**Background**

Anglers who fish from the bow need to move a boat quietly at walking pace and hold it over a spot while both hands work the rod. We want a bow-mount electric trolling motor with a foot pedal, for boats that carry a 24 V battery set.

**Goals**
- Static thrust of 356 N (the 80 lbf class), at full power until the battery is flat.
- Propeller axis adjustable from 250 to 750 mm below the deck.
- Steering through a full circle, also with 50 N of weed dragging on the propeller. The heading holds when steering is idle.
- Speed and steering by foot, and automatic holding of heading or position.
- The motor comes aboard and lies level on the foredeck. One hand releases it with 50 N at most. Stowed, it can't run, and it rides out 3 g shocks.
- A sonar sensor looks down from the underwater unit, with a socket for the boat's fish finder.

**Constraints**
- Supply: 24 V through the boat's 60 A breaker.
- Deck: six 1/4-20 bolts, in two rows 144 mm apart at 104 mm pitch. The front pair stands 50 mm behind the deck's edge.
- Mount within 650 x 300 mm, cables aside.
- Mass 22 kg at most, with pedal.
- The pedal bears a 100 kg angler standing on it.
- Fresh water, sun and spray; the underwater unit is sealed to 1 m.
- 30,000 a year, at a middle price.
- The maker machines, presses, welds, moulds plastics and assembles. Suppliers offer castings, forgings, extrusions, tube, sintered parts, springs, rubber, electronics, coatings and standard parts.

The designer's answer:

## What 356 N does at the end of a long shaft

The shaft can put the propeller axis 852 mm below the deck, beyond the 750 asked, so I size the thrust path there.

- **Shaft:** 356 N x 831 mm, up to its lower guide, is 296 Nm.
- **Hinge and latch, thrust ahead:** 356 N x 874 mm is 311 Nm about the hinge. The latch stands 176 mm ahead of it and holds down 1.8 kN.
- **Thrust sideways:** 356 N x 857 mm is 305 Nm and rolls the steering housing about its lower edge. Over 105 mm this lifts the far side with 2.9 kN. I take half at the hinge and half at the latch, 1.5 kN each.
- **Steering:** 50 N of weed, 200 mm behind the shaft, is 10 Nm.
- **Handling:** a hand may haul the shaft against its upper stop with 200 N.

## Main choices

| Question | Taken | Rejected |
|---|---|---|
| Where the drive motor sits | Under water, propeller on its shaft | On the mount, with a long shaft and bevel gears: more noise, and roughly 400 W of heat must go to air |
| How it comes aboard | The steering housing hinges; the shaft slides through it | A carriage on rails: 594 mm of roll plus a 216 mm housing needs 810 mm, and 650 is allowed |
| Where steering acts | On a tube in the mount that turns the shaft | In the head: needs a second, fixed tube round the shaft |
| Shaft | Aluminium extrusion, 32 mm with 18 mm bore | Steel tube with a 2 mm wall: the 2.5 mm keyway and 2.2 mm flat cut through it |

A hinge alone would leave the motor some 700 mm out over the bow. The slide that sets the depth also brings it in.

## Thrust from 1,340 W

I plan on 24 V x 56 A = 1,340 W. By momentum theory, 356 N from a 286 mm disc needs about 600 W in the water; a 200 mm disc needs 850 W. I take 286 mm and two blades.

Direct drive then needs a slow, strong motor. Two ferrite magnets 140 mm long surround a 68 mm core. The steel housing carries their flux, so its wall is 6 mm. I estimate 0.11 Nm/A, so 56 A gives 6.2 Nm.

Thrust runs from hub to cross pin, shaft, ball bearing and nose. Two through bolts tie nose and tail together, at 178 N each. O-rings seal the joints, and two lip seals facing the water seal the shaft.

## A shaft that slides, turns and carries wires

After the flat and keyway the section modulus is about 2,460 mm³, so 296 Nm gives 120 MPa against a yield of 240. Fatigue, which hard anodising worsens, is still to be worked out. The motor swings forward about 31 mm, with the bending between the guides.

A rib in the steering tube runs in the keyway. The flat gives the lift spring's strip its path. The bore carries the motor and sonar leads. A hollow M20 nipple joins the shaft to the motor's boss on an O-ring, locked with epoxy.

A clamped collar sets the depth. A 48 N constant-force spring takes about 5 kg off the hand.

## Holding a heading

Three 4:1 stages and one of 5.5:1 give 352:1. The 10 Nm at the shaft becomes 0.028 Nm at the steering motor before losses, and the idle motor brakes the train. Beyond its friction it resists only while turning, so steady weed may make the heading creep; if friction can't hold that torque, the train needs a brake, which the model lacks. All gears are spur gears, which can be pressed from powder. The 12-tooth pinions have a profile shift of +0.4 against undercut, and their wheels -0.4, so centre distances stay standard.

## Latching down and letting go

The deck's edge is 50 mm ahead of the front bolts. The shaft stands 50 mm beyond that, so the housing's 74 mm boss hangs clear by 13 mm.

An 8 mm sprung pin snaps under a hook in each rib of the base. The lever pushes two sliding arms forward 8.7 mm. Their noses push the pin out, and their windows free the two ramps to fall forward. The returning motor pushes the ramps upright, and the arms lock them.

## Control with a foot

The treadle steers by magnets read through the closed roof of the pedal, so no opening is needed under the foot. A fulcrum rib takes the foot's weight before the pivot pins do. The board in the head is to carry compass, satellite receiver and accelerometer, but is still bare in the model; the accelerometer is to keep the stowed motor dead, once the control software exists.

## Materials and processes at 30,000 a year

| Pieces | Material | Process | What it asks |
|---|---|---|---|
| Nose, tail, steering housings | Aluminium A380 | Die-cast, then machined | Draft, stock on seats |
| Motor housing, boss | Mild steel S235 | Sawn or turned, welded, painted | Magnets bonded in after welding |
| Shaft | Aluminium 6061-T6 | Extruded, tapped, hard anodised | One section throughout |
| Base, steering tube | Aluminium 6063-T6 | Extruded, machined, anodised | Fits are machined |
| Armature shaft, pivot pin | Stainless 304 | Turned; armature shaft ground | Steps and grooves from bar |
| Latch pin | Stainless 420 | Turned, hardened | One diameter, with clip grooves |
| Gears | Sintered steel | Pressed | No undercut |
| Lever, arms, bracket, motor plate | Sheet steel | Stamped, zinc plated | Room for zinc in fits |
| Propeller, ramps, skids, collars, lift housing, treadle | PA6-GF30 | Moulded | Cored sections |
| Head, covers, pedal, buttons | ASA | Moulded | Thin, even shells |
| Liners, spring drum | Acetal | Moulded | Running clearance |

**Bought:** magnets, core, commutator, wire, brushes, steering motor, bearings, seals, springs for lift and preload, sonar sensor, cords, switches and fasteners. Circuit boards are made to our layouts.

## Order of assembly

1. Weld boss to housing and paint. Screw in the shaft and bond in the magnets.
2. Build the armature, pass it into the tail with its brushes, add housing and nose, and tighten the through bolts. Fit the propeller.
3. Build and close the steering gearbox.
4. Fit board and cover to the base, then gearbox, arms, lever, skids with ramps, and side plates.
5. Pass the lift spring down the empty steering tube and close its housing. Pass the shaft up; fit collars and head.
6. Connect cord and pedal, and test.

## Check against the brief

| Target | Verdict |
|---|---|
| 356 N at 24 V, within 60 A | Missed at 24.0 V by estimate, and to be tested: 336 N and 55 A at 24.0 V, 360 N and 58 A at 25.2 V |
| Full power until flat | Missed by estimate: 336 N at 24.0 V, and less as the voltage sinks. Heat to be tested; winding estimated at 160 to 185 °C, class 200 |
| Axis 250 to 750 mm deep | Met: reaches 852 mm, and slides 723 mm |
| Full-circle steering, weed, idle hold | Circle met; torque and holding to be tested |
| Foot control, automatic holding | To be tested; control software is still to be written, and holding needs the turn sensor named below |
| Comes aboard, lies level | Level: met, tilts 90°. Aboard: missed in part; the shaft lies over the deck, but the motor rests on the front of the mount, its axis 112 mm ahead of the deck's edge. Behind the edge, it would need hinge and housing laid out anew. Question to the buyer: may it rest on the mount? |
| Release within 50 N | To be tested; estimate 20 N |
| Dead when stowed; 3 g | To be tested |
| Sonar and socket | Met: sensor faces down under the nose, wired to a four-pin socket under the head |
| Deck bolts | Met: six 7.2 mm holes on the pattern |
| 650 x 300 mm | Met: about 560 x 240 mm, lever pressed |
| 22 kg | Met: 18.5 kg |
| 100 kg on pedal | To be tested |
| Sealed to 1 m | To be tested |
| Fresh water, sun and spray | Not shown: finishes and plastics need weathering tests; the boards in head, mount and pedal lie under covers without seals and need a coating |
| Middle price | Not costed; needs suppliers' prices and our process times |

**Trade-offs I accept**
- A hard blow can leave the aluminium shaft bent. Pultruded glass fibre would spring back, but none of our suppliers makes it.
- A new lift spring needs the shaft out.
- The propeller's drive pin is pressed in, so it must be driven out to be changed.

## Short thrust and a cord that winds up

- Thrust may fall about 6% short at 24.0 V. By momentum theory, the same power gives 356 N from a propeller of 286 mm x (356 / 336)^1.5 = 312 mm, with nothing to spare; its pitch, its room at the bow and a longer skeg to guard its tips must be worked out, and its thrust tested. Propeller and winding must be sized for the voltage of a nearly flat battery, yet stay within 60 A on a full one.
- Nothing stops the coil cord from winding round the shaft; it allows about one turn each way. Foot steering or automatic holding could tear it and short its power cores, so a sensor on the steering gear must tell the turns taken, even those made by hand with the power off, and the control must stop steering or unwind the cord in time.

The model below has neither the larger propeller nor the turn sensor. Both hold up its release, as does the buyer's answer on where the motor may rest.

design.py (build123d, millimetres) builds the pieces and their assembly, and ends with product, the parts list, where each made piece names the folder of its shop programs. Its other words: bodies: what moves as one, the first standing still; joins: how the copies of a body hold; joints: a tree, each at 0 in the pose drawn; stops: copies that meet at the end of a range; loops: pins that close a linkage; couples: gears, screws, belts and cables; followers: pushed along until they touch; springs: their two ends; cables: drawn only; order: each copy with the way it comes from, and how far; show: about six seconds of the product at work; stands: false if it is held, hung or bolted down; mounted: what a wall, door or bench holds; comes_out: pulls right out; along: threaded on before the wire is fixed; carries: the load of its use; yearly: how many are made in a year; spec: the ratings, loads, sizes and flows of such a product. Part 1 of 3:

FILE: design.py
import math
from functools import cache

from build123d import *


# Heights above the skeg's tip; the shaft stands on the z axis and the bow is at +x
MOTOR_Z, LIFT_COLLAR_Z, DECK, LIFT_Z, HEAD_Z = 148, 230, 861, 1080, 1313
WALL, CAST_WALL, SHEET, PIN_DRAFT, FACING = 2.5, 3, 3, 0.6, 0.4

# Lower unit: z forward along the armature, x down
MOTOR_D, MOTOR_BORE, TAIL_END, TAIL_JOINT, NOSE_JOINT = 101.6, 89.6, -165, -102, 96  # the tube is the magnets' yoke
REGISTER_D, SPIGOT_L, RING_SEAT_D, RING_SEAT_L, RING_LEAD_D = 94.8, 8, 98, 3, 99
BOLTS, BOLT_BOSS_Z, BOLT_RING_DEPTH, BRUSH_SCREWS = [(41.5, 0), (-41.5, 0)], 100, 0.95, [(26, 0), (-26, 0)]
SPINDLE_D, SPINDLE_AFT, SPINDLE_NECK, SPINDLE_FORE, DRIVE_PIN_Z = 11.96, -220, -204, 146, -180
SEAL_D, SEAL_FLOOR, BUSH_D, BUSH_SEAT, NOSE_BEARING_D, NOSE_BEARING_Z, NOSE_FLOOR = 22, -149, 18, -130, 26, 136, 146.3
SPINDLE_GROOVE, STACK, STACK_D, STACK_SLOTS, KNURL = (11.5, BUSH_SEAT + 7, 1.1), (-60, 70), 68, 12, (25, 55)  # DIN 471 12 x 1: diameter, place, width
STACK_SLOT, MAGNET_L = [(17, -2.1, 2), (31, -5.9, 3), (31, 5.9, 3), (17, 2.1, 2)], 140  # the teeth between the slots have parallel flanks
BRUSH_Z, BRUSH_W, BRUSH_T, BRUSH_TAIL, BRUSH_SEAT, COMMUTATOR_D = -112, 17, 10, 30, 39, 28
HOLDER_W, HOLDER_H, HOLDER_T, HOLDER_SPAN, HOLDER_PEG, LEAD_SLOT = BRUSH_T + 1.2, BRUSH_W + 1.2, 0.5, (15.5, 38), 34.5, 5
BOSS_D, BOSS_BORE, BOSS_FOOT, BOSS_TOP, BOSS_SEAT, BOSS_NECK = 44, 32.3, 44.6, 90, 62, 57.5
SKEG = [(46, -162, -101), (58, -159, -106), (148, -170, -140)]  # depth, trailing edge, leading edge
POD, SONAR_HOLE = [(53.5, 27, 24, 166), (-5, 44, 20, 156)], (13, 118)  # depth, half widths aft and forward, tip
POD_POCKET = [(-21, 101, 4), (21, 101, 4), (19, 160, 18), (-19, 160, 18)]
HUB_D, HUB_AFT, HUB_FORE, NUT_SEAT, BLADE_Z, PITCH = 92, -221.5, -176, -205, -204, 100
ADAPTER_Z, ADAPTER_SCREWS = HUB_FORE - 3, [(24, 24), (-24, -24)]
BLADE = [(4, -43, -8, 6.6), (14, -53, -8, 6.6), (24, -61, -8, 6.6), (44, -69, -9, 6.6), (64, -70, -12, 6.6), (84, -63, -10, 6.6), (103, -51, 3, 6.4), (120, -37, 16, 5.2),
         (134, -19, 20, 3.2), (143, -1, 13, 1.6)]  # span, leading edge, trailing edge, thickness

# Shaft, and what sits on it
SHAFT_D, SHAFT_BORE, SHAFT_FLAT, KEY_W, KEY_ROOT, KEY_GAP = 32, 18, 13.8, 6, 13.5, 0.7
THREAD_D, THREAD_P, THREAD_L, NIPPLE_L, GLAND_D, GLAND_H = 20, 1.5, 24, 36, 25.4, 1.5  # an M20 conduit nipple screws the shaft into the boss, on an O-ring
SHAFT_Z, SHAFT_IN_HEAD, CROSS_BOLT_Z = MOTOR_Z + BOSS_SEAT, 83, 71  # the cross bolt stands high enough for the drill's chuck to pass over the box's aft rim
SHAFT_L = HEAD_Z + SHAFT_IN_HEAD - SHAFT_Z
COLLAR_D, COLLAR_H, COLLAR_SCREWS, STRIP_PIN = 64, 48, [(-26.3, 5), (26.3, -6)], (-18.5, 12)
LIFT_H, LIFT_HALF, DRUM_X, DRUM_D, GATE_FLAT, COIL_D, STRIP_W, STRIP_T = 88, 23, -55, 72, 0.8, 75.7, 12, 0.8  # the coil has room to grow as the motor is raised
STRIP_X = -SHAFT_FLAT - 0.3 - STRIP_T
LIFT_SCREWS = [(DRUM_X, 0), (-21, 35), (-21, -35), (22, 33), (22, -33)]
LIFT = [(-95, -38, 14), (-62, -44, 200), (33, -44, 11), (33, -22, 9), (22, -22, 1.5), (22, 22, 1.5), (33, 22, 9), (33, 44, 11), (-62, 44, 200),
        (-95, 38, 14), (-101, 0, 200)]
CLAMP_H, CLAMP_D, CLAMP_RINGS, KNOB_Y, KNOB_Z, KNOB_FLOOR, KNOB_CROWN, LUG_X, NUT_X = 50, 40, (1.5, 19, 36, 48.5), -29, 23, 4, 60, 11, -6.4
KNOB_LOBES = [(r * math.cos(math.radians(a + 120 * k)), r * math.sin(math.radians(a + 120 * k)), c) for k in range(3) for r, a, c in ((27, -20, 7), (27, 20, 7), (14, 60, 9))]
HEAD_AFT, HEAD_FORE, HEAD_W, HEAD_EDGE, HEAD_DRAFT, HEAD_BORE, CORD_X = -119, 177, 100, 17, 1.5, 32.2, -84
SEAM_LOW, SEAM_HIGH, SEAM_FROM, SEAM_TO = 56.5, 106.5, -52, 84
HEAD_SKINS = {1: [(200, 131, 1), (118, 139, 900), (5, 133, 420), (-140, 74, 1)], -1: [(-140, 36, 1), (-70, 25, 300), (8, 22, 80), (72, 62, 200), (200, 91, 1)]}
FINGER_RIDGES = [(105, 61), (129, 67), (150, 72)]
HEAD_SCREWS = [((x, y), z) for x, z in ((-64, 85), (62, 116)) for y in (-27, 27)]  # place, and the height at which the bosses meet
CORD_D, BOOT_NECK, CORD_SEAT, CLIP_H, CLIP_ARM, HEAD_CLIP = 11, 15, 25, 7.8, 12.5, (-52, 55)  # one cord from mount to head
SOCKET_X, SOCKET_Z, COMPASS_BOARD, COMPASS_Z, COMPASS_SCREWS, COMPASS_PLUG = 62, 68, (88, -21, 148, 21, 2), 112, [(93, 0), (143, 0)], (98, -15)

# Steering: heights above the deck
CASE = [(-133, -50, 7), (83, -50, 7), (83, 50, 7), (-133, 50, 7)]
DOME = [(-130, -47.5, 30), (80, -47.5, 30), (80, 47.5, 30), (-130, 47.5, 30)]
CASE_SCREWS, POST_CORE_Z = [(x, y) for x in (-125, 75) for y in (-42, 42)], 45
CASE_FLOOR, CASE_SPLIT, CASE_TOP, BOSS_LOW, BOSS_HIGH, LIP_H, LEAD_AT = 31, 62, 120, -19, 159, 4.2, (-121, 10)
GASKET_T, GASKET_GAP, FLANGE_T, DOWEL_HOLE, DOWEL_L, DOWEL_Z = 2, 1.5, 5, 6.1, 8, 58  # the cover stops on four dowel sleeves, which also take its shear
RING_BORE, RING_DEPTH, BEARING_D, BEARING_SEAT, BEARING_W, BEARING_DEPTH = 45, 2.5, 62, 61.97, 12, 6.5  # from each end of the housing
TUBE_D, TUBE_BORE, TUBE_TOP, TUBE_FLATS, TUBE_STOCK, GEAR_SEAT_D, GEAR_Z, DOG_Z = 40, 35.4, 172.7, 41, 47, 45, 53, 166
TUBE_SEAT, TUBE_RELIEF = TUBE_D - 0.02, 38.8  # the bearings slide on, and the O-ring passes clear of the dogs' holes
TUBE_SHOULDERS = BOSS_LOW + BEARING_DEPTH + BEARING_W, BOSS_HIGH - BEARING_DEPTH - BEARING_W - 0.4  # the lower one carries the weight
MODULE, LAST_MODULE, PINION, WHEEL, OUTPUT, SHIFT = 1, 1.25, 12, 48, 66, 0.4
STAGE, LAST_STAGE = MODULE * (PINION + WHEEL) / 2, LAST_MODULE * (PINION + OUTPUT) / 2
BEARINGS_OF_STAGES = [(LAST_STAGE, 180), (STAGE, 150), (STAGE, 270), (STAGE, 190)]  # from each gear to the one that drives it
*AXLES, MOTOR_AT = [tuple(sum(r * f(math.radians(a)) for r, a in BEARINGS_OF_STAGES[:k + 1]) for f in (math.cos, math.sin)) for k in range(4)]
CLUSTERS, CLUSTER_H, WHEEL_W, SPACER_L, AXLE_D, AXLE_Z, SOCKET_TOP = [47, 40.3, 34], 12, 5, 40, 6, 25, 113  # the underside of each cluster
OUTPUT_W, PINION_W, PINION_BORE, PLATE_Z = 8, 7.5, 3.155, 44
PLATE_SCREWS, PLATE_DOWELS, PLATE_PIN, MOTOR_PILOT = [(-106, 5), (-94, -40)], [(-108, -38), (-119, 2)], 4, 13  # the dowels set the first mesh
PLATE_PLAY, PLATE_SLOT = 0.05, (5.5, 4.15)  # the first dowel stands in a reamed hole, the second in a slot that points at it; both leave room for the zinc
CLIP_GROOVE = 42.5, GEAR_Z + OUTPUT_W + 0.1, 1.85  # DIN 471 45 x 1.75: diameter, place, width

# Mount: x and height above the deck
BASE_AFT, BASE_FORE, BASE_W, BASE_T, RIB_IN, RIB_OUT, RIB_H, CUT_OUT_W = -379, 62, 170, 5, 51, 60, 46, 80
DECK_HOLES = [(-308 + 104 * k, y) for k in range(3) for y in (-72, 72)]  # for 1/4-20 deck bolts
PIVOT, LATCH, LATCH_D, LATCH_SLOT, HOOK_TOP, HOOK_DEPTH, HOOK_W, LATCH_POSTS = (-116, 22), (60, 18), 8, 8, 25, 7, 8.6, [(26, -36), (26, 36)]
LATCH_WINDOW = (LATCH[0] - LATCH_D / 2 - 0.1, LATCH[1] - 4.3, LATCH[0] + LATCH_SLOT + LATCH_D / 2 + 0.1, LATCH[1] + 4.3, 4.2)
LEVER, LEVER_TILT, LEVER_FOOT, LEVER_SWING, LEVER_WEB, LEVER_SPAN, PAD_SCREWS = (-335, 37), 55, 21, 24, -28, (-76, -54), [(-65, -40), (-65, 40)]
FOOT = (LEVER[0] - LEVER_FOOT * math.sin(math.radians(LEVER_SWING / 2)), LEVER[1] - LEVER_FOOT * math.cos(math.radians(LEVER_SWING / 2)))
ARM_TRAVEL, ARM_Y, ARM_GUIDE, ARM_PIN, RIB_PIN = 2 * (LEVER[0] - FOOT[0]), RIB_OUT + 0.5, (-280, 14), (-218, 32), (-268, 32)
ARM_SPRING_Y = ARM_Y + 8
PIVOT_PIN, LATCH_PIN = (10, 68, 8, ARM_Y + SHEET + 0.5, 1.1), (LATCH_D, ARM_Y + SHEET + 0.8, 6, 42.8, 0.8)  # diameter, half length; groove: diameter, place, width
RAMP_PIVOT, RAMP_FALL, PEG_X, CRADLE, RAMP_IN, RAMP_OUT = (45, 55), 25, 4, (62, 138), 65.5, 78
PEG_RISE = (RAMP_PIVOT[0] - PEG_X) * math.tan(math.radians(RAMP_FALL / 2))
RAMP = [(-8, 33, 8), (62, 30, 20), (94, 59, 60), (124, 92, 12), (104, 108, 11), (82, 86, 50), (28, 86, 55), (8, 131, 10), (-16, 127, 10), (-3, 78, 60)]
SKID, SKID_Y, SKID_SCREWS = [(-82, 0, 6), (124, 0, 12), (132, 17, 14), (78, 73, 120), (40, 85, 120), (-10, 80, 120), (-82, 54, 8)], 96, [(-68, 34), (-38, 34)]
SIDE = [(-391, -40, 20), (104, -40, 16), (30, 52, 200), (-80, 94, 600), (-215, 108, 900), (-335, 103, 75), (-381, 58, 75)]
SIDE_IN, SIDE_OUT, SIDE_SCREWS, SIDE_SEATS, CORD_EXIT = 51.5, 105, [(-331, 73), (-30, 54)], (97.5, 99.5), (-302, 62)
BASE_CLIP = (CORD_EXIT[0], (RIB_IN + RIB_OUT) / 2)
SIDE_RECESSES = [[(-324, -20, 3), (-124, -20, 3), (-110, 24, 80), (-92, 44, 3), (-180, 58, 600), (-268, 67, 70), (-310, 36, 70)],
                 [(-76, 44, 3), (-30, 44, 3), (-30, 56, 3), (-60, 62, 8)], [(-91, 24, 3), (12, 24, 3), (12, 36, 3), (-86, 36, 3)],
                 [(-102, 6, 3), (27, 6, 3), (27, 17, 3), (-98, 17, 3)]]
BRACKET_Y, BRACKET_W, BRACKET_SCREWS, BOARD_Z = 45, 20, [(SIDE_SCREWS[0][0], y) for y in (-25, 25)], 15
BOARD_SCREWS = [(x, y) for x in (-361, -282, -238) for y in (-34, 34)]
SINK, SINK_T = (-311, -18, -265, 22), 9  # under the transistors and diodes
COVER_AFT, COVER_FORE, LEAD_EXIT, GROMMET_YS, PANEL_AT, PANEL_TILT = -386, -229, (LEAD_AT[1], 70), (7.5, 0, -7.5), (-303, 93.5), 9
PANEL_BUTTONS, PANEL_LAMPS = [(-2.5, 33), (-2.5, -33)], [(10.5, 32), (10.5, 22.5)]
METER_LAMPS, PANEL_SCREWS, PANEL_GAP = [(10.5, -3 - 9.5 * k) for k in range(4)], [(-4, 18), (-4, -18)], 6
PANEL_T, MEMBRANE_T = 2, 0.25
LEADS = {"battery +": (-357, 22), "motor +": (-316.5, 22), "motor -": (-316.5, 7), "battery -": (-357, -22), "pedal": (-254, -33), "panel": (-237.5, -16), "steering": (-238, 19),
         "head": (-237.5, 4)}
CONTROL_BOARD = [(-366, -39, 2), (-233, -39, 2), (-233, 39, 2), (-366, 39, 2), (-366, 13, 2), (-352, 13, 3), (-352, -13, 3), (-366, -13, 2)]  # the leads rise through the notch
PANEL_BOARD, PCB_T, CORD_TURNS = (-11, -38.5, 15, 38.5, 2), 1.6, 23
LEAD_BEND, LEAD_ARCH, TAIL_REACH = 17, 48, 27  # the battery leads' bend radius and the height of their arches' centres; how far the coil cord's tail keeps its heading

# Pedal: y toward the toe, z up
PEDAL_AT, PEDAL_TOP, PEDAL_BOARD, PEDAL_CORD, PEDAL_CORD_Z, HANK_R, HANK_Z = (-458, 20, 423), 27, 10, (10, 104), 7, 77, 626
TIE_BACK, TIE_CHEEK = 115.7, 3.6  # three ribs shut the cord's tie in against the wall, its head between two of them
PEDAL = [(-56, -116, 20), (0, -125, 200), (56, -116, 20), (73, -64, 8), (88, -56, 8), (92, -25, 150), (88, 13, 15), (79, 25, 15), (73, 60, 200),
         (60, 108, 40), (0, 132, 110), (-56, 110, 70), (-87, 66, 70), (-88, -45, 30), (-71, -68, 10)]
PEDAL_BOARD_EDGE = [(-51, -111, 14), (0, -120, 100), (51, -111, 14), (69, -64, 5), (69, -44, 2), (53.5, -44, 2), (53.5, -8, 2), (74, -8, 2), (74, 25, 20), (60, 85, 20),
                    (30, 112, 20), (-36, 112, 20), (-79.5, 65, 10), (-81, -46, 10), (-67, -65, 8)]
BOARD_RESTS, PROPS = [(-74, 38), (48, -52)], [(-22, 22), (22, 22), (0, -98)]  # under the switches; under the treadle's fulcrum and heel
PEDAL_SCREWS, PEDAL_FEET = [(-48, -76), (44, -80), (-55, -14), (58, 48), (-24, 102)], [(-32, -98), (32, -98), (-62, 50), (58, 20), (18, 102), *PROPS[:2]]
TREADLE = [(0, -96, 40), (35, -72, 45), (44, -17, 300), (45, 38, 5), (63, 45, 8), (50, 98, 20), (0, 118, 90), (-50, 98, 20), (-63, 45, 8), (-45, 38, 5),
           (-44, -17, 300), (-35, -72, 45)]
TREADLE_PIVOT, TREADLE_RIM, TREADLE_TOP, TREADLE_POSTS = (22, 38.5), 34, 48, [(0, -33), (0, 77)]
TREADLE_SPRING, MAGNET_Z, DRAINS = (19, 2.2), 31.5, [(-72, -12), (0, -62), (48, 78), (-45, 85), (-52, -98), (52, -98)]  # the spring's diameter and wire
TREADS = [(101, 38), (81, 50), (60, 42), (41, 36), (11, 35), (-4, 34), (-18, 32), (-33, 30), (-47, 26), (-62, 22), (-76, 14)]  # crest, half width
TOE_PAD = [(-55, 48, 4), (-43, 45, 4), (-32, 88, 4), (-45, 92, 4)]
ROUND_CAP = [(-17.5, -9, 30), (-7.5, -22, 15), (7.5, -22, 15), (17.5, -9, 30), (17.5, 9, 30), (7.5, 22, 15), (-7.5, 22, 15), (-17.5, 9, 30)]
HEEL_CAP = [(26, -123, 3), (58, -116, 16), (68, -84, 3), (26, -101, 3)]
CAPS = {"Round button": (ROUND_CAP, (4, 0)), "Left button": ([(-x, y, r) for x, y, r in HEEL_CAP[::-1]], (-42, -103)), "Right button": (HEEL_CAP, (42, -103)),
        "Heel button": ([(-23, -123, 3), (0, -126, 150), (23, -123, 3), (23, -102, 3), (0, -104, 100), (-23, -102, 3)], (0, -111)),
        "Toe button": ([(-87, 41, 3), (-68, 41, 5), (-59, 87, 3), (-71, 93, 4), (-86, 68, 60)], (-72, 55)),
        "Anchor button": ([(51.5, -64, 5), (70.5, -64, 5), (70.5, -48, 5), (51.5, -48, 5)], (61, -56))}  # outline, stem
GRIPS = {"Round button": [(-7, -14), (-12.5, 0), (-7, 14)], "Toe button": [(-78, 49), (-76, 66), (-69.5, 82)]}  # a ridge for the toe to feel
BUTTONS = [("Round button", (-76, 16)), ("Round button", (-74, -45)), *[(name, (0, 0)) for name in list(CAPS)[1:]]]
SWITCHES = [(x + CAPS[name][1][0], y + CAPS[name][1][1]) for name, (x, y) in BUTTONS]
WHEEL_AT, LENS_AT, KEY_H, STROKE, PANEL_STROKE = (54, -26, PEDAL_BOARD + PCB_T + 6.5), (68, 13), 9, 1.5, 0.3
WELL_X, WELL_HALF, JOURNAL_D, JOURNAL_X = WHEEL_AT[0] + 1.2, 16.2, 5, WHEEL_AT[0] + 28.5  # the wheel turns in a drained well of its own
ON_X, ON_Y = Rot(0, 90, 0), Rot(90, 0, 0)  # turn z to +x, and to -y


def outline(corners, inset=0):
    """A face from corners (x, y, radius), counter-clockwise, its rim moved in by inset."""
    points, arcs = [Vector(x, y) for x, y, _ in corners], []
    for k, p in enumerate(points):
        before, after = p - points[k - 1], points[(k + 1) % len(points)] - p
        u, v = before.normalized(), after.normalized()
        turn = math.atan2(u.cross(v).Z, u.dot(v))
        reach = abs(math.tan(turn / 2))
        r = max(min(corners[k][2], 0.49 * min(before.length, after.length) / reach) - inset * math.copysign(1, turn), 1)
        p += Vector(0, 0, 1).cross(u + v) * inset / (1 + u.dot(v))
        arcs.append(Edge.make_tangent_arc(p - u * r * reach, u, p + v * r * reach))
    return Face(Wire([e for a, b in zip(arcs, arcs[1:] + arcs[:1]) for e in (a, Edge.make_line(a @ 1, b @ 0))]))


def oblong(x0, y0, x1, y1, r=1):
    return [(x0, y0, r), (x1, y0, r), (x1, y1, r), (x0, y1, r)]


def pad(corners, z0, z1, inset=0, draft=1, edge=0):
    """The outline drawn from z0 to z1, narrowing by the draft, with its far edge rounded."""
    face, way = outline(corners, inset), (0, 0, abs(z1 - z0))
    solid = Solid.extrude_taper(face, way, draft) if draft else Solid.extrude(face, way)
    solid = solid.fillet(edge, solid.faces().sort_by(Axis.Z)[-1].edges()) if edge else solid
    return Pos(0, 0, z0) * (solid if z1 > z0 else solid.mirror(Plane.XY))


def across(corners, y0, y1, inset=0):
    """An outline in x and z, drawn from y0 to y1."""
    return ON_Y * pad(corners, -y1, -y0, inset, draft=0)


def post(d, z0, z1, at=(0, 0), draft=0):
    """A round post, d across at z0, narrowing toward z1."""
    plane, h = Plane((*at, z0), x_dir=(1, 0, 0), z_dir=(0, 0, z1 - z0)), abs(z1 - z0)
    return Solid.make_cone(d / 2, d / 2 - h * math.tan(math.radians(draft)), h, plane) if draft else Solid.make_cylinder(d / 2, h, plane)


def rib(start, end, z0, z1, thick=2.2):
    """A rib along x or y, from its root at z0 to z1."""
    return pad(oblong(start[0] - thick / 2, start[1] - thick / 2, end[0] + thick / 2, end[1] + thick / 2), z0, z1, draft=0.5)


def turned(*profile):
    """A profile of (diameter, z), revolved about z."""
    return Solid.revolve(Face(Wire.make_polygon([(d / 2, 0, z) for d, z in profile])), 360, Axis.Z)


def drilled(d, z0, z1, at=(0, 0)):
    """A blind hole with the point of a 118 degree drill."""
    return Pos(at) * turned((0, z0), (d, z0), (d, z1), (0, z1 + math.copysign(0.3 * d, z1 - z0)))


def hexagon(flats, z0, z1, at=(0, 0)):
    return Pos(*at, z0) * Solid.extrude(Face(Wire.make_polygon([Vector(flats / math.sqrt(3), 0).rotate(Axis.Z, 60 * k) for k in range(6)])), (0, 0, z1 - z0))


def cut(*solids):
    add(list(solids), mode=Mode.SUBTRACT)


def make_ring(bore, d, h):
    with BuildPart() as ring:
        add(turned((bore, 0), (d, 0), (d, h), (bore, h)))
    return ring.part


# Lower unit
def housing_mouth(end, way):
    """The O-ring's lead-in and seat, and the register."""
    return [(d, end + way * z) for d, z in ((RING_LEAD_D, 0), (RING_SEAT_D, 0.8), (RING_SEAT_D, RING_SEAT_L), (REGISTER_D, RING_SEAT_L), (REGISTER_D, SPIGOT_L + 1))]


def make_centre_housing():
    with BuildPart() as housing:
        add(post(MOTOR_D, TAIL_JOINT, NOSE_JOINT))
        cut(post(MOTOR_BORE, TAIL_JOINT, NOSE_JOINT))
        for end, way in (TAIL_JOINT, 1), (NOSE_JOINT, -1):
            cut(turned((0, end), *housing_mouth(end, way), (0, end + way * (SPIGOT_L + 1))))
        cut(ON_X * post(BOSS_D + 0.2, 0, -MOTOR_D))
    return housing.part


def boss_socket(core, end):
    """The socket that steadies the shaft, its seat, the O-ring's gland, and the thread."""
    return [(BOSS_BORE, BOSS_TOP), (BOSS_BORE, BOSS_SEAT), (GLAND_D, BOSS_SEAT), (GLAND_D, BOSS_SEAT - GLAND_H), (core, BOSS_SEAT - GLAND_H), (core, end)]

def make_shaft_boss():
    with BuildPart() as boss:
        add(turned((BOSS_D, BOSS_FOOT), (BOSS_D, BOSS_TOP - 1), (BOSS_D - 2, BOSS_TOP), *boss_socket(THREAD_D, BOSS_FOOT)))
        cut(Pos(0, 0, BOSS_NECK) * make_ring(40, 50, 4))  # the lift collar hooks in here
    return boss.part


def spigot(joint, way):
    return post(REGISTER_D + 0.7, joint, joint + way * SPIGOT_L, draft=1.5)

def make_tail_casting():
    with BuildPart() as tail:
        add(turned((0, TAIL_END), (98.4, TAIL_END), (MOTOR_D, TAIL_JOINT - 34), (MOTOR_D, TAIL_JOINT), (0, TAIL_JOINT)).rotate(Axis.Z, 60))
        for (x, aft, fore), thick in zip(SKEG, (9, 6.5, 4)):
            with BuildSketch(Plane.YZ.offset(x)), Locations((0, (aft + fore) / 2 - 0.6)):
                Ellipse(thick / 2, (fore - aft) / 2 - 0.6)
        loft(ruled=True)
        add(spigot(TAIL_JOINT, 1))
        cut(post(91, TAIL_JOINT + SPIGOT_L, TAIL_END + 4, draft=1))
        add([post(29, TAIL_END + 4, BUSH_SEAT + FACING, draft=1.5), *[post(9.5, TAIL_END + 4, BRUSH_Z - HOLDER_H / 2 - WALL, at, 1.2) for at in BRUSH_SCREWS]])
        cut(post(SEAL_D - 0.2, TAIL_END, SEAL_FLOOR + 0.2, draft=1.2), post(BUSH_D - 0.2, BUSH_SEAT + FACING, SEAL_FLOOR, draft=1))
        cut(*[post(3.8, BRUSH_Z - HOLDER_H / 2 - WALL, BRUSH_Z - 25, at, 1.2) for at in BRUSH_SCREWS])
    return tail.part


def turn_spigot(joint, way):
    cut(Pos(0, 0, min(joint, joint + way * SPIGOT_L)) * make_ring(REGISTER_D - 0.1, 97, SPIGOT_L))


def make_tail_housing():
    with BuildPart() as tail:
        add(make_tail_casting())
        turn_spigot(TAIL_JOINT, 1)
        cut(post(SEAL_D, TAIL_END, SEAL_FLOOR + 0.2), post(BUSH_D, SEAL_FLOOR, BUSH_SEAT), post(30, BUSH_SEAT, BUSH_SEAT + 1))
        for at in BOLTS:
            cut(post(5.5, TAIL_END, TAIL_END + 5, at), post(7.9, TAIL_END, TAIL_END + BOLT_RING_DEPTH, at))
    return tail.part


def nose_dome(inset=0):
    r = MOTOR_D / 2 - inset
    with BuildPart() as dome:
        with BuildSketch(Plane.XZ):
            with BuildLine():
                Spline((r, NOSE_JOINT), (43 - 0.9 * inset, 129 - 0.45 * inset), (23 - 0.45 * inset, 151 - 0.9 * inset), (0, 158.5 - inset), tangents=[(-0.04, 1), (-1, 0)])
                Polyline((0, 158.5 - inset), (0, NOSE_JOINT), (r, NOSE_JOINT))
            make_face()
        revolve(axis=Axis.Z)
    return dome.part


def pod_pocket():
    """The transducer's room, open below."""
    return Plane.YZ * pad(POD_POCKET, 54, 37, draft=2) - nose_dome()


def pod(inset=0):
    """The sonar's fairing under the nose."""
    return Solid.make_loft([(Plane.YZ.offset(x) * outline([(-a, 80, 1), (a, 80, 1), (f, tip, 24), (-f, tip, 24)], inset)).outer_wire() for x, a, f, tip in POD], True)


def nose_room(wall=4):
    return nose_dome(wall) + (pod(wall) & post(89, NOSE_JOINT, 170, draft=1) & across([(-60, NOSE_JOINT, 1), (34, NOSE_JOINT, 1), (32, 170, 1), (-60, 170, 1)], -60, 60))


def make_nose_casting():
    with BuildPart() as nose:
        add([nose_dome(), pod() & across([(-60, 90, 1), (53.5, 90, 1), (51.5, 170, 1), (-60, 170, 1)], -60, 60)])
        cut(post(200, 70, NOSE_JOINT))
        add(spigot(NOSE_JOINT, -1))
        cut(nose_room() & post(89.6, NOSE_JOINT, 170, draft=1), post(90, NOSE_JOINT - SPIGOT_L, NOSE_JOINT, draft=1.4), pod_pocket())
        add([post(32, NOSE_BEARING_Z, 165, draft=-1.5) & nose_room(2), *[post(9, BOLT_BOSS_Z, 140, at, -1) & nose_dome(2) for at in BOLTS]])
        cut(post(NOSE_BEARING_D - 0.3, NOSE_BEARING_Z, NOSE_FLOOR, draft=1.5), post(22, NOSE_FLOOR, 153, draft=3), *[post(3.9, BOLT_BOSS_Z, BOLT_BOSS_Z + 14, at, 1.5) for at in BOLTS])
    return nose.part


def make_nose():
    with BuildPart() as nose:
        add(make_nose_casting())
        turn_spigot(NOSE_JOINT, -1)
        cut(post(NOSE_BEARING_D, NOSE_BEARING_Z, NOSE_FLOOR), Plane.YZ * post(5, 34, 52, SONAR_HOLE))
        for at in BOLTS:
            cut(post(5, BOLT_BOSS_Z, BOLT_BOSS_Z + 12, at), drilled(4.2, BOLT_BOSS_Z, BOLT_BOSS_Z + 15, at))
    return nose.part


def make_transducer():
    with BuildPart() as transducer:
        add(pod_pocket())
        add(Solid.make_box(51.5, 100, 200, Plane((0, -50, 0))), mode=Mode.INTERSECT)
    return transducer.part


def make_armature_shaft():
    groove_d, groove_z, groove_w = SPINDLE_GROOVE
    with BuildPart() as shaft:
        add(turned((0, SPINDLE_AFT), (8, SPINDLE_AFT), (10, SPINDLE_AFT + 1), (10, SPINDLE_NECK - 2.5), (8, SPINDLE_NECK - 2.5), (8, SPINDLE_NECK),
                   (10, SPINDLE_NECK), (SPINDLE_D, SPINDLE_NECK + 2), (SPINDLE_D, NOSE_BEARING_Z), (10.01, NOSE_BEARING_Z), (10.01, SPINDLE_FORE - 0.5),
                   (9, SPINDLE_FORE), (0, SPINDLE_FORE)))
        cut(Pos(0, 0, DRIVE_PIN_Z) * ON_X * post(3.98, -7, 7), Pos(0, 0, groove_z) * make_ring(groove_d, 13, groove_w))
    return shaft.part


def make_armature_core():
    with BuildPart() as core:  # the lamination stack, pressed on the shaft's knurl
        with BuildSketch(Plane.XY.offset(STACK[0])):
            Circle(STACK_D / 2)
            Circle((SPINDLE_D - 0.02) / 2, mode=Mode.SUBTRACT)
            with PolarLocations(0, STACK_SLOTS):
                add(outline(STACK_SLOT), mode=Mode.SUBTRACT)
            with PolarLocations(25, STACK_SLOTS):
                Rectangle(10, 2.5, align=(Align.MIN, Align.CENTER), mode=Mode.SUBTRACT)
        extrude(amount=STACK[1] - STACK[0])
    return core.part


def make_commutator():
    return make_revolved(*[(d, BRUSH_Z + z) for d, z in ((SPINDLE_D - 0.04, -9.5), (COMMUTATOR_D, -9.5), (COMMUTATOR_D, 14), (32, 14), (32, 20), (SPINDLE_D - 0.04, 20))])


def make_winding():
    """Twelve lap coils of 8 turns, two wires in hand, wound on the shaft and fused to the commutator; varnishing, skimming and balancing are left out."""
    aft, fore = STACK
    with BuildPart() as winding:
        add([turned((14, BRUSH_Z + 20), (24, BRUSH_Z + 20), (24, aft - 30), (62, aft - 16), (62, aft), (14, aft)), turned((14, fore), (62, fore), (62, fore + 16), (24, fore + 28), (14, fore + 28))])
        with PolarLocations(0, STACK_SLOTS):
            add(pad(STACK_SLOT, aft, fore, 0.05, draft=0))
    return winding.part


def make_magnet():
    with BuildPart() as magnet:
        with BuildSketch(Plane.XZ), Locations((35, sum(STACK) / 2)):
            Rectangle(MOTOR_BORE / 2 - 35.05, MAGNET_L, align=(Align.MIN, Align.CENTER))
        revolve(axis=Axis.Z, revolution_arc=120)
    return magnet.part


def make_brush_plate():
    """Two of these face each other and clamp the brass holders, each on a peg."""
    deep, half = HOLDER_H / 2, HOLDER_W / 2 + 0.1
    with BuildPart() as plate:
        add(post(85, -deep - WALL, -deep))
        for side in 1, -1:
            add([pad(oblong(-half - 2.4, 17, half + 2.4, BRUSH_SEAT + 2.4), -deep, 0, draft=0.5).rotate(Axis.Z, 90 - 90 * side), post(9, -deep, 0, (side * BRUSH_SCREWS[0][0], 0), 1)])
            cut(pad(oblong(-half, 14, half, BRUSH_SEAT + 0.05), 0, -deep, draft=0.5).rotate(Axis.Z, 90 - 90 * side))
            add(post(2.9, -deep, HOLDER_T - deep, (0, side * HOLDER_PEG)))
        cut(post(34, -20, 0), *[post(4.7, 0, -20, at, PIN_DRAFT) for at in BRUSH_SCREWS], *[post(14, -20, 0, at) for at in BOLTS])
        cut(pad(oblong(-LEAD_SLOT / 2, -BRUSH_TAIL - 2, LEAD_SLOT / 2, BRUSH_TAIL + 2, 2.4), 0, -20, draft=0))  # the leads follow the brushes through 8 mm of wear
    return plate.part


def make_brush_holder():
    """A folded sleeve along x; the brush's lead runs between its lips."""
    with BuildPart() as holder:
        with BuildSketch(Plane.YZ.offset(HOLDER_SPAN[0])), Locations((0, HOLDER_H / 2)):
            RectangleRounded(HOLDER_W, HOLDER_H, 2 * HOLDER_T)
            RectangleRounded(HOLDER_W - 2 * HOLDER_T, HOLDER_H - 2 * HOLDER_T, HOLDER_T, mode=Mode.SUBTRACT)
            Rectangle(LEAD_SLOT, HOLDER_H, align=(Align.CENTER, Align.MIN), mode=Mode.SUBTRACT)
        extrude(amount=HOLDER_SPAN[1] - HOLDER_SPAN[0])
        cut(post(3, 0, HOLDER_T, (HOLDER_PEG, 0)))
    return holder.part


def make_brush():
    with BuildPart() as brush:
        Box(BRUSH_T, BRUSH_TAIL, BRUSH_W, align=(Align.CENTER, Align.MIN, Align.CENTER))
        chamfer(brush.edges().filter_by(Axis.Y), 0.5)
        Cylinder(COMMUTATOR_D / 2, BRUSH_W, mode=Mode.SUBTRACT)
    return brush.part


def blade_line(span, y):
    """The height of the surface through the blades' edges: a helix of the pitch, with the tips raked aft."""
    return BLADE_Z - PITCH / (2 * math.pi) * y * span / (span ** 2 + 600) - 10 * (span / 143) ** 12


def blade():
    sections = []
    for span, lead, trail, thick in BLADE:
        at = lambda y, rise: Vector(-span, -y, blade_line(span, y) + rise)
        faces = [Edge.make_three_point_arc(at(lead, 0.5), at((lead + trail) / 2, thick - 0.5), at(trail, 0.5)), Edge.make_line(at(lead, -0.5), at(trail, -0.5))]  # arched back, flat driving face
        sections.append(Wire([faces[0], Edge.make_line(at(trail, 0.5), at(trail, -0.5)), faces[1], Edge.make_line(at(lead, -0.5), at(lead, 0.5))]))
    return Solid.make_loft(sections)


def make_propeller(as_moulded=False):
    with BuildPart() as propeller:
        add(turned((0, HUB_AFT), (HUB_D - 0.7, HUB_AFT), (HUB_D, BLADE_Z + 7), (HUB_D - 0.5, HUB_FORE), (0, HUB_FORE)).rotate(Axis.Z, -60))
        fillet(propeller.edges().sort_by(Axis.Z)[0], 4)
        for angle in 0, 180:
            add(blade().rotate(Axis.Z, angle))
        cut(post(HUB_D - 6, HUB_FORE, HUB_AFT + 3, draft=0.7).rotate(Axis.Z, -60))
        add([post(37, HUB_AFT + 3, NUT_SEAT + 3, draft=1), post(19.5, NUT_SEAT + 3, DRIVE_PIN_Z + 2, draft=0.5)])
        with PolarLocations(0, 4, 45):
            add([pad(oblong(8, -1.4, 44.5, 1.4, 1.3), NUT_SEAT + 2, DRIVE_PIN_Z - 4, draft=0.5), pad(oblong(16, -1.6, 44.7, 1.6, 1.4), HUB_AFT + 3, NUT_SEAT + 3, draft=0.5)])
        add([post(6.6, HUB_AFT + 3, ADAPTER_Z, at, 0.5) for at in ADAPTER_SCREWS])
        cut(*[post(2.5, ADAPTER_Z, ADAPTER_Z - 9, at, PIN_DRAFT) for at in ADAPTER_SCREWS])
        cut(post(31, HUB_AFT, NUT_SEAT, draft=1), pad(oblong(-14, -2.1, 14, 2.1), DRIVE_PIN_Z + 2, DRIVE_PIN_Z - 2))
        cut(post(11.8, DRIVE_PIN_Z + 2, NUT_SEAT + 3, draft=PIN_DRAFT) if as_moulded else post(12.1, NUT_SEAT, 0))
    return propeller.part


def make_adapter_ring():
    """Keeps weed out from between hub and tail; its rim clears the heads of the through bolts."""
    with BuildPart() as ring:
        add(turned((56, ADAPTER_Z), (85.4, ADAPTER_Z), (85.5, HUB_FORE), (92, HUB_FORE), (93, HUB_FORE + 3), (98, HUB_FORE + 5), (98.2, TAIL_END - 1.5), (95, TAIL_END - 1.5),
                   (94.4, HUB_FORE + 6.5), (88, HUB_FORE + 3), (81.2, HUB_FORE + 2), (81, ADAPTER_Z + WALL), (56.1, ADAPTER_Z + WALL)))
        cut(*[post(3.3, ADAPTER_Z, HUB_FORE, at) for at in ADAPTER_SCREWS])
    return ring.part


# Shaft, collars, lift assist and head
def shaft_section():
    with BuildSketch() as section:
        Circle(SHAFT_D / 2)
        Circle(SHAFT_BORE / 2, mode=Mode.SUBTRACT)
        with Locations((-SHAFT_FLAT - 5, 0)):
            Rectangle(10, SHAFT_D, mode=Mode.SUBTRACT)
        with Locations((KEY_ROOT + 5, 0)):
            RectangleRounded(10, KEY_W, 0.8, mode=Mode.SUBTRACT)
    return section.sketch


def make_shaft():
    with BuildPart() as shaft:
        extrude(shaft_section(), SHAFT_L)
        cut(post(THREAD_D, 0, THREAD_L), drilled(THREAD_D - THREAD_P, 0, THREAD_L + 5), Pos(0, 0, HEAD_Z + CROSS_BOLT_Z - SHAFT_Z) * ON_X * post(5.1, -20, 20))
    return shaft.part


def collar_body(inset=0):
    """Half of a chamfered barrel about y."""
    d, h, c = COLLAR_D - 2 * inset, COLLAR_H / 2 - inset, 0.8 * inset
    return (ON_Y * turned((0, -h - 1), (45 - c, 0.3 - h), (d, -13 + c / 2), (d, 13 - c / 2), (45 - c, h - 0.3), (0, h + 1))) & post(200, -inset, 50)


def collar_pockets(inset=0):
    return [pad(oblong(x - 4.5 - 8 * (x < 0), y - 4.5, x + 4.5 + 8 * (x > 0), y + 4.5, 2), 34, 6 + inset, inset - 0.3) for x, y in COLLAR_SCREWS]


def collar_bore():
    return ON_Y * turned((0, -30), (SHAFT_D + 0.1, -30), (SHAFT_D + 0.1, -20), (BOSS_D + 0.3, -15.5), (BOSS_D + 0.3, 20.65), (40.1, 20.8), (40.1, 30), (0, 30))


def make_lift_collar(pinned=False):
    with BuildPart() as half:
        add(collar_body())
        cut(collar_body(3) - collar_pockets(-2))
        add([post(7.6, 20, 0, (-x, y), 0.5) & collar_body(1) & post(200, 0, 50) for x, y in COLLAR_SCREWS])
        add([post(7.6, 4, 0, at, 0.5) for at in COLLAR_SCREWS])
        cut(*collar_pockets(), *[post(3.9, 0, 8, at, 1) for at in COLLAR_SCREWS], *[post(2.9, 0, 12, (-x, y), PIN_DRAFT) for x, y in COLLAR_SCREWS])
        cut(collar_bore())
        if pinned:
            cut(Pos(0, STRIP_PIN[1], -STRIP_PIN[0]) * ON_X * post(3.9, -40, 40))
    return half.part


def lift_body(inset=0):
    with BuildPart() as body:
        add(pad(LIFT, -inset, LIFT_HALF - inset, inset - 0.02 * inset, edge=4 - inset))
        add(pad(oblong(-15, -43.5, 13, 43.5, 2), 0, 27 - inset, inset, edge=0))
    return body.part


def lift_pockets(nuts):
    return [hexagon(8.1, 18, 30, at) if nuts else post(10.2, 30, 18, at, 0.5) for at in LIFT_SCREWS]


def lift_notches():
    """The shaft's way through, and the tube's under the dog."""
    return [ON_Y * post(SHAFT_D + 0.6, -50, 50), ON_Y * post(TUBE_D + 0.2, LIFT_H / 2, 70)]


def make_lift_housing(nuts):
    dog = DECK + DOG_Z - LIFT_Z
    with BuildPart() as half:
        add(lift_body())
        add([rib((13, y), (17.5, y), LIFT_HALF - 2, 26, 4) for y in (-16.5, 16.5)])
        cut(lift_body(WALL))
        add([pad(oblong(-11, dog - 5, 10, -42, 2), 19, 24), Solid.make_cone(3.9, 3.95, 3, Plane((0, dog, TUBE_BORE / 2)))])  # the dog is moulded on
        add([rib((DRUM_X, y - 4), (DRUM_X, y + 4), LIFT_HALF - 1, 7.4) for y in (-37.5, 37.5)])  # they keep the coil on its drum
        cut(lift_notches()[0], lift_notches()[1] - post(7.9, 0, 30, (0, dog)))
        for at in LIFT_SCREWS:
            add([post(9.6, 16, 0, at, 0.5), post(14, LIFT_HALF - 1, 15.5, at, 1) & lift_body(0.5)])
        cut(*lift_pockets(nuts), *[post(5.7, 0, 30, at, PIN_DRAFT) for at in LIFT_SCREWS])
        for side in 1, -1:
            cut(pad([(-87, 14.5 * side, 2), (-17, 14.5 * side, 2), (-17, 24 * side, 2), (-87, 20 * side, 2)][::side], LIFT_HALF + 0.1, LIFT_HALF - 0.9, draft=45))
        cut(*[pad(oblong(x0, -3, x1, 3, 2), LIFT_HALF + 0.1, LIFT_HALF - 0.9, draft=45) for x0, x1 in ((-89, -65), (-45, -17))])
    return half.part if nuts else half.part.mirror(Plane.XY)


def make_spring_drum():
    with BuildPart() as drum:
        add(turned((10, 0), (10.3, -14.8), (15, -14.8), (15.4, -1.25), (DRUM_D - 5.2, -1.25), (DRUM_D - 5, -7), (DRUM_D - 0.14, -7), (DRUM_D, 0), (DRUM_D - 0.14, 7), (DRUM_D - 5, 7),
                   (DRUM_D - 5.2, 1.25), (15.4, 1.25), (15, 14.8), (10.3, 14.8)))
        cut(*[pad(oblong(DRUM_D / 2 - GATE_FLAT, -12, DRUM_D, 12), 0, z, draft=-PIN_DRAFT) for z in (8, -8)])  # a flat keeps the gate's vestige under the coil
    return drum.part


def make_spring_strip():
    """The part of the lift spring that is drawn out: it slants from the coil to the shaft's flat, and ends in an eye."""
    radius, top, knee = STRIP_X + STRIP_T - STRIP_PIN[0], DRUM_X + COIL_D / 2 + 0.2, 4 - LIFT_H / 2
    eye = LIFT_COLLAR_Z + STRIP_PIN[1] - LIFT_Z + radius - STRIP_T - 2
    with BuildPart() as strip:
        with BuildSketch():
            Polygon((STRIP_X, eye), (STRIP_X + STRIP_T, eye), (STRIP_X + STRIP_T, knee), (top, 0), (top - STRIP_T, 0), (STRIP_X, knee), align=None)
        extrude(amount=STRIP_W / 2, both=True)
        add(Pos(STRIP_PIN[0], eye, -STRIP_W / 2) * make_ring(2 * (radius - STRIP_T) - 0.1, 2 * radius, STRIP_W))
        cut(post(COIL_D, -10, 10, (DRUM_X, 0)))
    return strip.part


def clamp_slit(end):
    """From the knob's height to one end."""
    return pad(oblong(-2.8, -50, 2.8, -10), KNOB_Z, end, draft=-PIN_DRAFT)


def make_depth_collar():
    with BuildPart() as collar:
        add(post(CLAMP_D, 0, CLAMP_H))
        for z in CLAMP_RINGS:
            add(turned((30, z - 1.5), (47, z - 1.2), (47, z + 1.2), (30, z + 1.5)))
        for way in 1, -1:  # a lug with a boss each side of the slit
            add(Plane.YZ * pad([(-40, KNOB_Z - 9, 8), (-16, 0.5, 1), (-16, CLAMP_H - 0.5, 1), (-40, KNOB_Z + 9, 8)], 0, way * 7.6))
            add(Plane.YZ * post(19, way * 6, way * LUG_X, (KNOB_Y, KNOB_Z), 1))
        for end in 0, CLAMP_H:
            cut(post(SHAFT_D + 0.02, KNOB_Z, end, draft=-PIN_DRAFT), clamp_slit(end))
        cut(Plane.YZ * post(8.4, -20, 20, (KNOB_Y, KNOB_Z)), Plane.YZ * hexagon(13, -20, NUT_X, (KNOB_Y, KNOB_Z)))
    return collar.part


def knob_body(inset=0):
    """Three lobes under a domed crown."""
    body = (pad(KNOB_LOBES, 20, 50, inset) & Pos(0, 0, 44 - KNOB_CROWN) * ON_Y * Rot(0, 0, -90) * Solid.make_sphere(KNOB_CROWN - inset)).solid()
    return body.fillet(4 - inset, body.faces().filter_by(GeomType.SPHERE).edges())


def make_knob():
    with BuildPart() as knob:
        add(knob_body())
        cut(knob_body(3))
        add(post(19.5, 41, 0, draft=1))
        cut(Pos(0, 0, KNOB_FLOOR) * make_knob_bolt(), turned((0, 12), (12, 12), (15.2, 13.6), (15.9, 50), (0, 50)))
    return knob.part


def head_slab(side, skin, inset=0, past=0):
    """All between the seam and a skin, above it (side 1) or below (-1)."""
    line = [(x, z - side * (inset + past), r) for x, z, r in ((-200, SEAM_LOW, 1), (SEAM_FROM, SEAM_LOW, 260), (SEAM_TO, SEAM_HIGH, 260), (260, SEAM_HIGH, 1))]
    return across(line[::side] + skin, -100, 100, inset)

@cache
def head_body(side, inset=0):
    """The cover (side 1) or the box (-1) as a solid, or the room in it."""
    start = SEAM_LOW - 2 if side > 0 else SEAM_HIGH + 2
    seam = lambda x: SEAM_LOW + (SEAM_HIGH - SEAM_LOW) * min(max((x - SEAM_FROM) / (SEAM_TO - SEAM_FROM), 0), 1)
    grow = lambda x: abs(seam(x) - start) * math.tan(math.radians(HEAD_DRAFT))  # so that both halves are equally wide at the seam
    flank = [(HEAD_AFT - grow(HEAD_AFT), 42, 36), (SEAM_FROM + 20, HEAD_W / 2, 600), (SEAM_TO, HEAD_W / 2 - 1, 600), (HEAD_FORE + grow(HEAD_FORE), 40, 36)]
    plan = [(x, -y - grow(x), r) for x, y, r in flank] + [(x, y + grow(x), r) for x, y, r in flank[::-1]]
    body = (pad(plan, start, start + side * 100, inset, HEAD_DRAFT) & head_slab(side, HEAD_SKINS[side], inset, inset / 2)).solid()
    skin = [f for f in body.faces() if side * f.normal_at().Z > 0.5]
    with BuildPart() as half:
        add(body.fillet(HEAD_EDGE - inset, [e for f in skin for e in f.edges() if sum(e in g.edges() for g in skin) == 1]))
        if side < 0:
            add(turned((0, inset), (50 - 1.5 * inset, inset), (57 - 1.7 * inset, 3 + inset), (74 - 2.1 * inset, 44 + inset), (0, 44 + inset)))
            add([Pos(x, 0, z + 51) * ON_X * Solid.make_torus(40, 11 - inset, major_angle=72).rotate(Axis.Z, -36) for x, z in FINGER_RIDGES])
    return half.part

def head_counterbores(grow=0):
    return [post(8.6 + 2 * grow, z - 3 + grow, 15, at, -PIN_DRAFT) for at, z in HEAD_SCREWS]


def socket_well(grow=0):
    """The sonar socket lies sunk in the underside."""
    return post(23 + 2 * grow, SOCKET_Z + grow, 30, (SOCKET_X, 0), -PIN_DRAFT)


def make_control_box(as_moulded=False):
    clip_x, clip_z = HEAD_CLIP
    with BuildPart() as box:
        add(head_body(-1))
        cut(head_body(-1, WALL))
        add([post(39.5, 1, SHAFT_IN_HEAD, draft=PIN_DRAFT), post(25, CORD_SEAT, 32, (CORD_X, 0), 2)])
        webs = [rib((clip_x, 0), (SOCKET_X, 0), 0, clip_z, 2.6), rib((0, -55), (0, 55), 0, clip_z, 2.6), rib((clip_x, -6), (clip_x, CLIP_ARM), 20, clip_z, 2.4)]  # they brace the shaft's socket
        add([web & head_body(-1, 1) for web in (*webs, post(8.2, clip_z, 20, (clip_x, CLIP_ARM), -0.5), socket_well(WALL))])
        add([post(12.8, z, 15, at, -PIN_DRAFT) - (post(30, 0, z - 32, at) - head_body(-1, 1)) for at, z in HEAD_SCREWS])
        cut(post(SHAFT_D, 0, SHAFT_IN_HEAD + 4, draft=PIN_DRAFT), post(20, 40, CORD_SEAT + WALL, (CORD_X, 0), 2), post(BOOT_NECK, 20, 40, (CORD_X, 0)))
        cut(socket_well(), post(16.2, SOCKET_Z, 80, (SOCKET_X, 0)), post(3.6, clip_z, CORD_SEAT + 4, (clip_x, CLIP_ARM), 0.5))
        cut(*head_counterbores(), *[post(4.5, 15, z, at) for at, z in HEAD_SCREWS])
        if not as_moulded:
            cut(post(HEAD_BORE, 0, SHAFT_IN_HEAD), Pos(0, 0, CROSS_BOLT_Z) * ON_X * post(5.1, -22, 22))
    return box.part


def make_head_cover():
    with BuildPart() as cover:
        add(head_body(1))
        cut(head_body(1, WALL))
        for at, z in HEAD_SCREWS:
            add(post(8.2, z, 140, at, -PIN_DRAFT) & head_body(1, 1))
            cut(post(3.55, z, z + 17, at, PIN_DRAFT))
        for at in COMPASS_SCREWS:
            add(post(5.8, COMPASS_Z + PCB_T, 140, at, -PIN_DRAFT) & head_body(1, 1))
            cut(post(2.45, COMPASS_Z + PCB_T, COMPASS_Z + 19, at, PIN_DRAFT))
    return cover.part


# Steering
def gear_face(module, teeth, shift):
    """Involute teeth of 20 degrees with 0.16 of backlash a pair."""
    pitch = module * teeth / 2
    base, involute = pitch * math.cos(math.radians(20)), lambda a: math.tan(a) - a
    thick = module * (math.pi / 2 + 2 * shift * math.tan(math.radians(20))) - 0.08
    half = lambda r: math.degrees(thick / 2 / pitch + involute(math.radians(20)) - involute(math.acos(min(base / r, 1))))
    radii, edges = [pitch + module * (shift + h) for h in (-1.25, 0, 0.95)], []
    for k in range(teeth):
        rise, fall, following = ([Vector(r, 0).rotate(Axis.Z, 360 * n / teeth + s * half(r)) for r in radii] for n, s in ((k, -1), (k, 1), (k + 1, -1)))
        edges += [Edge.make_three_point_arc(*rise), Edge.make_line(rise[2], fall[2]), Edge.make_three_point_arc(*fall[::-1]), Edge.make_line(fall[0], following[0])]
    return Face(Wire(edges))


def make_cluster_gear(module):
    with BuildPart() as gear:
        extrude(gear_face(MODULE, WHEEL, -SHIFT), WHEEL_W, dir=(0, 0, 1))
        extrude(gear_face(module, PINION, SHIFT), CLUSTER_H, dir=(0, 0, 1))
        Hole((AXLE_D + 0.1) / 2)
    return gear.part


def make_pinion():
    with BuildPart() as pinion:
        extrude(gear_face(MODULE, PINION, SHIFT), PINION_W, dir=(0, 0, 1))
        Hole(PINION_BORE / 2)
    return pinion.part


def double_d(d, flats, z0, z1):
    return post(d, z0, z1) & Solid.make_box(flats, 100, 400, Plane((-flats / 2, -50, -100)))


def make_output_gear():
    with BuildPart() as gear:
        extrude(gear_face(LAST_MODULE, OUTPUT, -SHIFT), OUTPUT_W, dir=(0, 0, 1))
        cut(double_d(GEAR_SEAT_D + 0.1, TUBE_FLATS + 0.3, 0, OUTPUT_W))
    return gear.part


def tube_section():
    with BuildSketch() as section:
        Circle(TUBE_STOCK / 2)
        Rectangle(TUBE_FLATS, TUBE_STOCK + 1, mode=Mode.INTERSECT)
        Circle(TUBE_BORE / 2, mode=Mode.SUBTRACT)
        with Locations((KEY_ROOT + KEY_GAP, 0)):
            RectangleRounded(6, KEY_W - 0.4, 0.8, align=(Align.MIN, Align.CENTER))
    return section.sketch


def tube_profiles():
    """The turned outline from the top end, and from the bottom end."""
    low, high = TUBE_SHOULDERS
    return ([(TUBE_RELIEF - 0.8, TUBE_TOP), (TUBE_RELIEF, TUBE_TOP - 0.8), (TUBE_RELIEF, DOG_Z - 5), (TUBE_SEAT, DOG_Z - 7), (TUBE_SEAT, high), (GEAR_SEAT_D, high), (GEAR_SEAT_D, GEAR_Z)],
            [(TUBE_D - 1, BOSS_LOW), (TUBE_SEAT, BOSS_LOW + 1.5), (TUBE_SEAT, low)])


def make_output_tube():
    (top, bottom), (groove_d, groove_z, groove_w) = tube_profiles(), CLIP_GROOVE
    with BuildPart() as tube:
        extrude(Pos(0, 0, BOSS_LOW) * tube_section(), TUBE_TOP - BOSS_LOW)
        add(turned((0, BOSS_LOW), *bottom, (50, TUBE_SHOULDERS[0]), (50, GEAR_Z), *top[::-1], (0, TUBE_TOP)), mode=Mode.INTERSECT)
        cut(Pos(0, 0, DOG_Z) * ON_Y * post(8, -30, 30), Pos(0, 0, groove_z) * make_ring(groove_d, 50, groove_w))
    return tube.part


def liner_slit():
    return pad(oblong(10, -3.05, 30, 3.05), -15, 3)


def make_tube_liner():
    """A slit bush, keyed by the tube's rib; the housing's lip keeps the lower one in, the lift housing the upper one."""
    with BuildPart() as liner:
        add(turned((SHAFT_D + 0.3, 2), (TUBE_D - 0.2, 2), (TUBE_D - 0.2, 0), (TUBE_BORE - 0.2, 0), (TUBE_BORE - 0.5, -14), (SHAFT_D + 0.65, -14)))
        cut(liner_slit())
    return liner.part


def bearing_room(end, way, stock=0):
    """From an end of the housing inward: the tube's way out, the O-ring's seat, a relief and the bearing's seat."""
    steps = [(TUBE_D + 0.6, -2.2, RING_DEPTH, 0), (RING_BORE, RING_DEPTH, BEARING_DEPTH - 0.5, stock), (52.4, BEARING_DEPTH - 0.5, BEARING_DEPTH, 0), (BEARING_SEAT, BEARING_DEPTH, 19, stock)]
    return [post(d - less, end + way * z1, end + way * z0, draft=1.5 if less else 0) for d, z0, z1, less in steps]


def latch_slots():
    return [ON_Y * pad(oblong(*LATCH_WINDOW), side * 52, side * 43, -0.1, 1.5) for side in (1, -1)]
